**Lidded crucible for trace analysis**

**Who needs it and why**
- Analytical laboratories and chip-factory analysis rooms dry, ash and melt small samples before measuring traces of metal.
- The crucible is weighed empty, filled, covered, heated, carried out with tongs, cooled and weighed again.
- Users want to watch the sample without lifting the lid.

**Targets**
- Holds at least 40 ml to the brim and a charge of up to 100 g.
- Covered, no more than 75 mm high and 52 mm across, to suit small furnaces.
- No more than 50 g empty with its lid, so that a full one stays within a 160 g balance.
- Stands covered and empty on a surface tilted 15° without tipping.
- Survives a 20 N downward push at the middle of its top while standing closed on a bench.
- Vents fumes by itself, below 200 Pa.

**Environment**
- 900 °C for hours; goes straight from the bench into a hot furnace and back.
- Nitric, hydrochloric and sulphuric acid and their fumes. Hydrofluoric acid and alkaline melts are excluded.
- Adds no measurable metal to the sample.

**Must fit**
- A flat furnace floor or balance pan.
- Wire burner triangles with a 34 mm inscribed circle.
- Tong tips and wire hooks 4 mm thick, which lift the hot lid.

**Business**
- 2,000 sets a year.
- Factory cost of €30 a set or less.
- The maker is a laboratory-ware firm with slip casting, kilns, grinding, bench and lathe glassworking and a small machine shop. It buys in metal spinning, pressing, moulding and stock materials.

## Design

**What the heat and the sample leave us**

The material comes first, because three demands meet in it: 900 °C for hours, no metal in the sample, and a view of the sample through the closed crucible. Metal fails the last two. Porcelain and alumina take the heat but are opaque. Borosilicate glass is clear but softens at about 820 °C. Clear fused quartz remains. It can stay at 1,050 °C and resists the three acids.

It also suits the jump from bench to furnace. If the surface changed by 880 K at once while the core stayed put, the stress would be EαΔT/(1−ν) = 72,000 × 0.55×10⁻⁶ × 880 / 0.83 = 42 MPa. I take 48 MPa as the design strength in tension. Real heating is slower than that, but the margin is thin enough to call for a test.

**A shape for both the triangle and the furnace floor**

The cup needs a flat base for the furnace and a narrowing wall for the triangle. A straight 40 mm cylinder would hold plenty, but it can't enter a 34 mm circle.

A plain cone from a 25 mm base to a 40 mm rim would sit in the triangle. At 53 mm high with a 2 mm wall it holds only about 34 ml. Reaching 40 ml takes about 62 mm of cup, and the lid and its handle then use up the 75 mm height limit. Widening the rim to about 45 mm instead would do it, but the lid then takes 51 of the 52 mm allowed, and the whole wall has to be shaped in the flame.

So the cup narrows only low down. The wall rises from the 25 mm base at 23° to the axis, and a 60 mm radius blends it into a 40 mm cylinder. The top 23 mm is straight. The triangle touches the cup about 11 mm above the base.

Capacity is 35.5 ml in the cylinder above the inside knee plus 10.9 ml in the cone, less about 1 ml for the blend: 45 ml.

**How wide the foot must be**

Tipping is worst when the cup is empty and covered, because any charge sits lower than the combined centre of mass. That centre is about 34 mm up: 28 g of cup at 26 mm and 11 g of lid at 53 mm. The rounded heel leaves 24 mm of the base flat, so the half-width is 12 mm. The tipping angle is atan(12/34), or 19°, and it stays at 19° with the lid pushed fully to one side.

**Wall thickness**

The cup's wall and floor and the lid's top and skirt are all 2 mm thick. The set then weighs 39 g. Mass follows the wall closely, so 3 mm would bring it to about 58 g, over the limit. An even wall also heats evenly in the flame and in use.

**A lid that cannot hold pressure**

A ground stopper would seal, which is the wrong result here: it can jam and hold pressure, and grinding adds cost. A plain disc vents, but once a burst of gas shifts it, nothing keeps it over the cup. A skirt inside the cup would need the lid to flare out again over the rim, which is a second forming job.

The lid is therefore a shallow cap, 46 mm across, whose skirt hangs 6 mm down outside the cup. Its flat underside rests on the rim. Weight alone holds it: 0.11 N over the 36 mm bore gives about 110 Pa before it lifts. Fumes leave between rim and lid and then down the gap inside the skirt.

The skirt's bore is 42 mm over a 40 mm cup, so there is 1 mm of room a side. If both tubes are 1.5% off in the wrong direction, about 0.35 mm a side remains. Heat hardly matters: 40 mm of quartz grows about 0.02 mm over 1,000 K, and both pieces grow alike.

The corner inside the lid needs care. A flame worker would normally leave it with a radius of one wall, 2 mm. The flat would then end at 38 mm across, while the rim's flat reaches 39 mm, so the lid would ride on its corner. At 0.5 mm the flat is 41 mm across and the lid lies flat anywhere in its play.

**Something for a hot hook to hold**

A solid knob can be pinched with tongs but gives a hook nothing to enter. An upright closed ring serves both. It is bent from quartz rod, 2.5 mm thick as finished, with a 5.5 mm hole for the 4 mm hook. It stands on a foot of gathered glass 7.5 mm across and 1.5 mm high. The ring sinks 1 mm into the foot, which makes a joint about 6 mm long, and a 0.5 mm radius smooths the seam.

The 20 N push lands on top of the ring. Bending there is WR/π = 20 × 4 / π = 25 N·mm. Over a section modulus of 1.53 mm³ that is 17 MPa, or about 22 MPa with the tight curve counted. The lid's plate sees 3W/(2πt²) × (1 + 1.17 ln(19/3.75)) = 7 MPa. A rim that touches at only a few points would raise this, but even twice the figure is well below 48 MPa. The cup's rim and wall carry the push in compression over at least 110 mm² of glass, under 1 MPa. The ring is the weakest place.

**Made from tube, in the flame**

At 2,000 sets a year the cost aim decides the process. Cutting the cup from solid quartz would start with a 146 g cylinder to leave 28 g. Quartz is also too stiff, even white hot, to press like bottle glass. Tube already has the right wall and needs only its ends worked.

- **Cup:** 40 × 2 mm tube on the glass lathe. It is necked down against a graphite former, closed and paddled flat. The rim keeps the tube's own diameter, and its edges are fire-polished to 0.5 mm. The inside floor corner gets a 2 mm radius, which the flame forms readily and which leaves no crevice for residue.
- **Lid:** 46 × 2 mm tube, closed flat on the same lathe. A graphite plug squares the seat and the foot is gathered in the middle.
- **Ring:** with the lathe stopped, rod is fused to the hot foot, drawn round a graphite pin and closed. The bend radius of 4 mm is 1.6 times the rod, which the hot rod can follow.

The shape asks only for roundness about one axis, plus the ring. Tube and rod are the only bought items.

**Order of work**

1. Cut, degrease and dry the tube and rod.
2. Form the cup. Form the lid, and add the ring while the foot is hot.
3. Anneal each piece once, after all its flame work, and inspect for strain in polarised light.
4. Clean, rinse in deionised water and dry.
5. Stand the cup up and lower the lid on from above, at any rotation.

**Check against the brief**

- Capacity of 40 ml: met, 45 ml to the brim.
- Charge of 100 g: met. It puts 1 N on a 2 mm floor, well under 1 MPa.
- Height of 75 mm: met, 66 mm to the top of the ring.
- Width of 52 mm: met, 46 mm.
- Mass of 50 g: met, 39 g.
- Tilt of 15°: met, 19° in the worst state.
- Push of 20 N: met by calculation, about 22 MPa in the ring. Scratches weaken glass, so samples should be loaded.
- Venting below 200 Pa: met, about 110 Pa.
- 900 °C for hours: met, the material allows 1,050 °C.
- Bench to furnace and back: to be tested.
- The three acids: met by the material.
- No measurable metal: to be tested with blank runs.
- View of the sample: met, both pieces are clear.
- Flat floor or pan: met, on 24 mm of flat base.
- 34 mm triangle: met, contact 11 mm above the base.
- 4 mm hook or tong tip: met, 5.5 mm hole.
- 2,000 sets a year: suits lathe work, with no moulds to pay for.
- €30 a set: not costed. Stock tube, no ground seat and one anneal per piece serve it, but tube, lathe time and rejects have to be priced before release.

**Trade-offs, and a hazard still open**

The ring lifts only the lid; the cup must be carried by its own wall. A push near the lid's edge falls outside the narrow base and tips the crucible. It needn't be hard: over the rim of a fully charged one, 1.36 N × 12 / (20 − 12) = 2 N is enough to spill hot melt or acid. Any cup that hangs in the triangle has a base narrower than its rim, but this base could come closer to 34 mm. The hazard stays open: before release a wider base has to be worked out, and the buyer asked whether a warning is enough for what remains. Instructions, still to be written, must tell users to lift the lid by its ring and never press on its edge. The loose lid keeps spatter in and dust out, but it doesn't seal. The tight inside corner of the lid takes more skill than a natural one. Sodium from fingers makes hot quartz crystallise and flake, so users must handle it with gloves or clean tongs. The instructions must also tell them to replace a clouded or chipped piece.

design.py (build123d, millimetres) builds the pieces and their assembly, and ends with product, the parts list, where each made piece names the folder of its shop programs. Its other words: bodies: what moves as one, the first standing still; joints: a tree, each at 0 in the pose drawn; loose: taken away before the rest moves; stops: copies that meet at the end of a range; order: each copy with the way it comes from, and how far; show: about six seconds of the product at work; carries: the load of its use; yearly: how many are made in a year; spec: the ratings, loads, sizes and flows of such a product; turn: leaves its place by turning.

FILE: design.py
from math import radians, tan

from build123d import *


MATERIAL = "quartz glass"
SERVICE_C = [20, 1050]  # from the bench to lasting furnace heat

CUP_D = 40
CUP_H = 53
BASE_D = 25  # where the taper meets the base
WALL = 2
TAPER_ANGLE = 23  # lower wall, from the axis
BELLY_R = 60  # blends the taper into the straight wall
HEEL_R = 0.7  # edge of the base
FLOOR_R = 2  # inside corner, keeps no residue
LIP_R = 0.5  # fire-polished edges of rim and skirt

LID_D = 46
LID_H = 8
LID_WALL = 2
SHOULDER_R = 1.5
SEAT_R = LIP_R  # inside corner, as tight as the cup's lip, so the lid lies flat anywhere in its play
FOOT_D = 7.5  # gathered glass under the ring
FOOT_H = 1.5
FOOT_EDGE_R = 0.8
FOOT_ROOT_R = 0.6

ROD_D = 2.5
RING_R = 4  # to the middle of the rod
RING_SINK = 1  # melted into the foot
RING_BLEND_R = 0.5  # flame-smoothed seam between ring and foot

LIFT = 25  # takes the lid well clear of the rim

KNEE_Z = (CUP_D - BASE_D) / 2 / tan(radians(TAPER_ANGLE))  # taper meets straight wall
LID_Z = CUP_H + LID_WALL - LID_H  # skirt's edge, with the lid on the rim
RING_Z = LID_H + FOOT_H - RING_SINK + RING_R + ROD_D / 2  # ring's centre over the skirt's edge
TOTAL_H = LID_Z + RING_Z + RING_R + ROD_D / 2

# Half sections, as corners: radius, height, rounding.
CUP_OUTER = [
    (0, 0, 0),
    (BASE_D / 2, 0, HEEL_R),
    (CUP_D / 2, KNEE_Z, BELLY_R),
    (CUP_D / 2, CUP_H, LIP_R),
]
CUP_INNER = [
    (0, WALL, 0),
    (BASE_D / 2 - WALL * tan(radians(45 - TAPER_ANGLE / 2)), WALL, FLOOR_R),
    (CUP_D / 2 - WALL, KNEE_Z + WALL * tan(radians(TAPER_ANGLE / 2)), BELLY_R - WALL),
    (CUP_D / 2 - WALL, CUP_H, LIP_R),
]
LID_OUTER = [
    (0, LID_H + FOOT_H, 0),
    (FOOT_D / 2, LID_H + FOOT_H, FOOT_EDGE_R),
    (FOOT_D / 2, LID_H, FOOT_ROOT_R),
    (LID_D / 2, LID_H, SHOULDER_R),
    (LID_D / 2, 0, LIP_R),
]
LID_INNER = [
    (0, LID_H - LID_WALL, 0),
    (LID_D / 2 - LID_WALL, LID_H - LID_WALL, SEAT_R),
    (LID_D / 2 - LID_WALL, 0, LIP_R),
]


def half_section(outer, inner):
    """The glass between an outer and an inner line, with its corners rounded."""
    corners = outer + inner[::-1]
    with BuildSketch(mode=Mode.PRIVATE) as section:
        Polygon(*[(r, z) for r, z, _ in corners], align=None)
        for r, z, rounding in corners:
            if rounding:
                fillet(section.vertices().sort_by_distance((r, z))[0], rounding)
    return section.sketch


def make_cup():
    """Tall cup of even wall, with a flat base and a flat rim that seats the lid."""
    with BuildPart() as cup:
        with BuildSketch(Plane.XZ):
            add(half_section(CUP_OUTER, CUP_INNER))
        revolve(axis=Axis.Z)
    return cup.part


def make_lid():
    """Loose cap whose skirt hangs outside the cup; the ring fused to its foot takes a hook or the tongs."""
    with BuildPart() as lid:
        with BuildSketch(Plane.XZ):
            add(half_section(LID_OUTER, LID_INNER))
        revolve(axis=Axis.Z)
        with Locations((0, 0, RING_Z)):
            Torus(RING_R, ROD_D / 2, rotation=(90, 0, 0))
        fillet(lid.edges(Select.NEW), RING_BLEND_R)
    return lid.part


if __name__ == "__main__":
    assembly = Compound(children=[
        Location((0, 0, 0)) * make_cup(),  # Cup-1
        Location((0, 0, LID_Z)) * make_lid(),  # Lid-1
    ])

product = {
    "name": "Quartz crucible with lid",
    "yearly": 2000,
    "pieces": {
        "Cup": {"folder": "cup", "material": MATERIAL, "finish": "clear"},
        "Lid": {"folder": "lid", "material": MATERIAL, "finish": "clear"},
    },
    "bodies": {"cup": ["Cup-1"], "lid": ["Lid-1"]},
    # The lid lifts off and turns freely; its sideways play and setting it ajar are left out
    "joints": [{"name": "lift", "type": "turn-slide", "on": "cup", "moves": "lid", "loose": True,
                "at": [0, 0, CUP_H], "axis": [0, 0, 1], "range": {"slide": [0, LIFT], "turn": [-180, 180]}}],
    "stops": [{"joint": "lift.slide", "at": 0, "between": ["Lid-1", "Cup-1"]}],
    "order": [
        {"put": ["Cup-1"]},
        {"put": ["Lid-1"], "from": [0, 0, 1], "travel": LIFT},
    ],
    "show": [
        {"move": {"lift.slide": LIFT}, "seconds": 2},
        {"move": {"lift.turn": 180}, "seconds": 2},
        {"move": {"lift.slide": 0}, "seconds": 2},
    ],
    "carries": [{"on": ["Cup-1"], "newtons": 1}],  # 45 ml of dense sample
    "spec": {
        "size": [LID_D, LID_D, TOTAL_H],
        "grams": 39,
        # The base follows no standard; its rounded heel leaves 24 of the 25 flat.
        "mates": [["Cup-1", "flat base 25 on a furnace hearth", [0, 0, 0], [0, 0, -1]]],
        "wetted": ["Cup-1", "Lid-1"],
        "meets": ["hot air", "HNO3", "HCl", "H2SO4"],
        "bar": 0,  # the loose lid lifts and vents at about 0.001 bar
        "range_c": SERVICE_C,
        "celsius": SERVICE_C,
        "loads": [{"on": "Lid-1", "newtons": 20, "way": [0, 0, -1], "at": [0, 0, TOTAL_H]}],  # a finger on the ring
    },
}
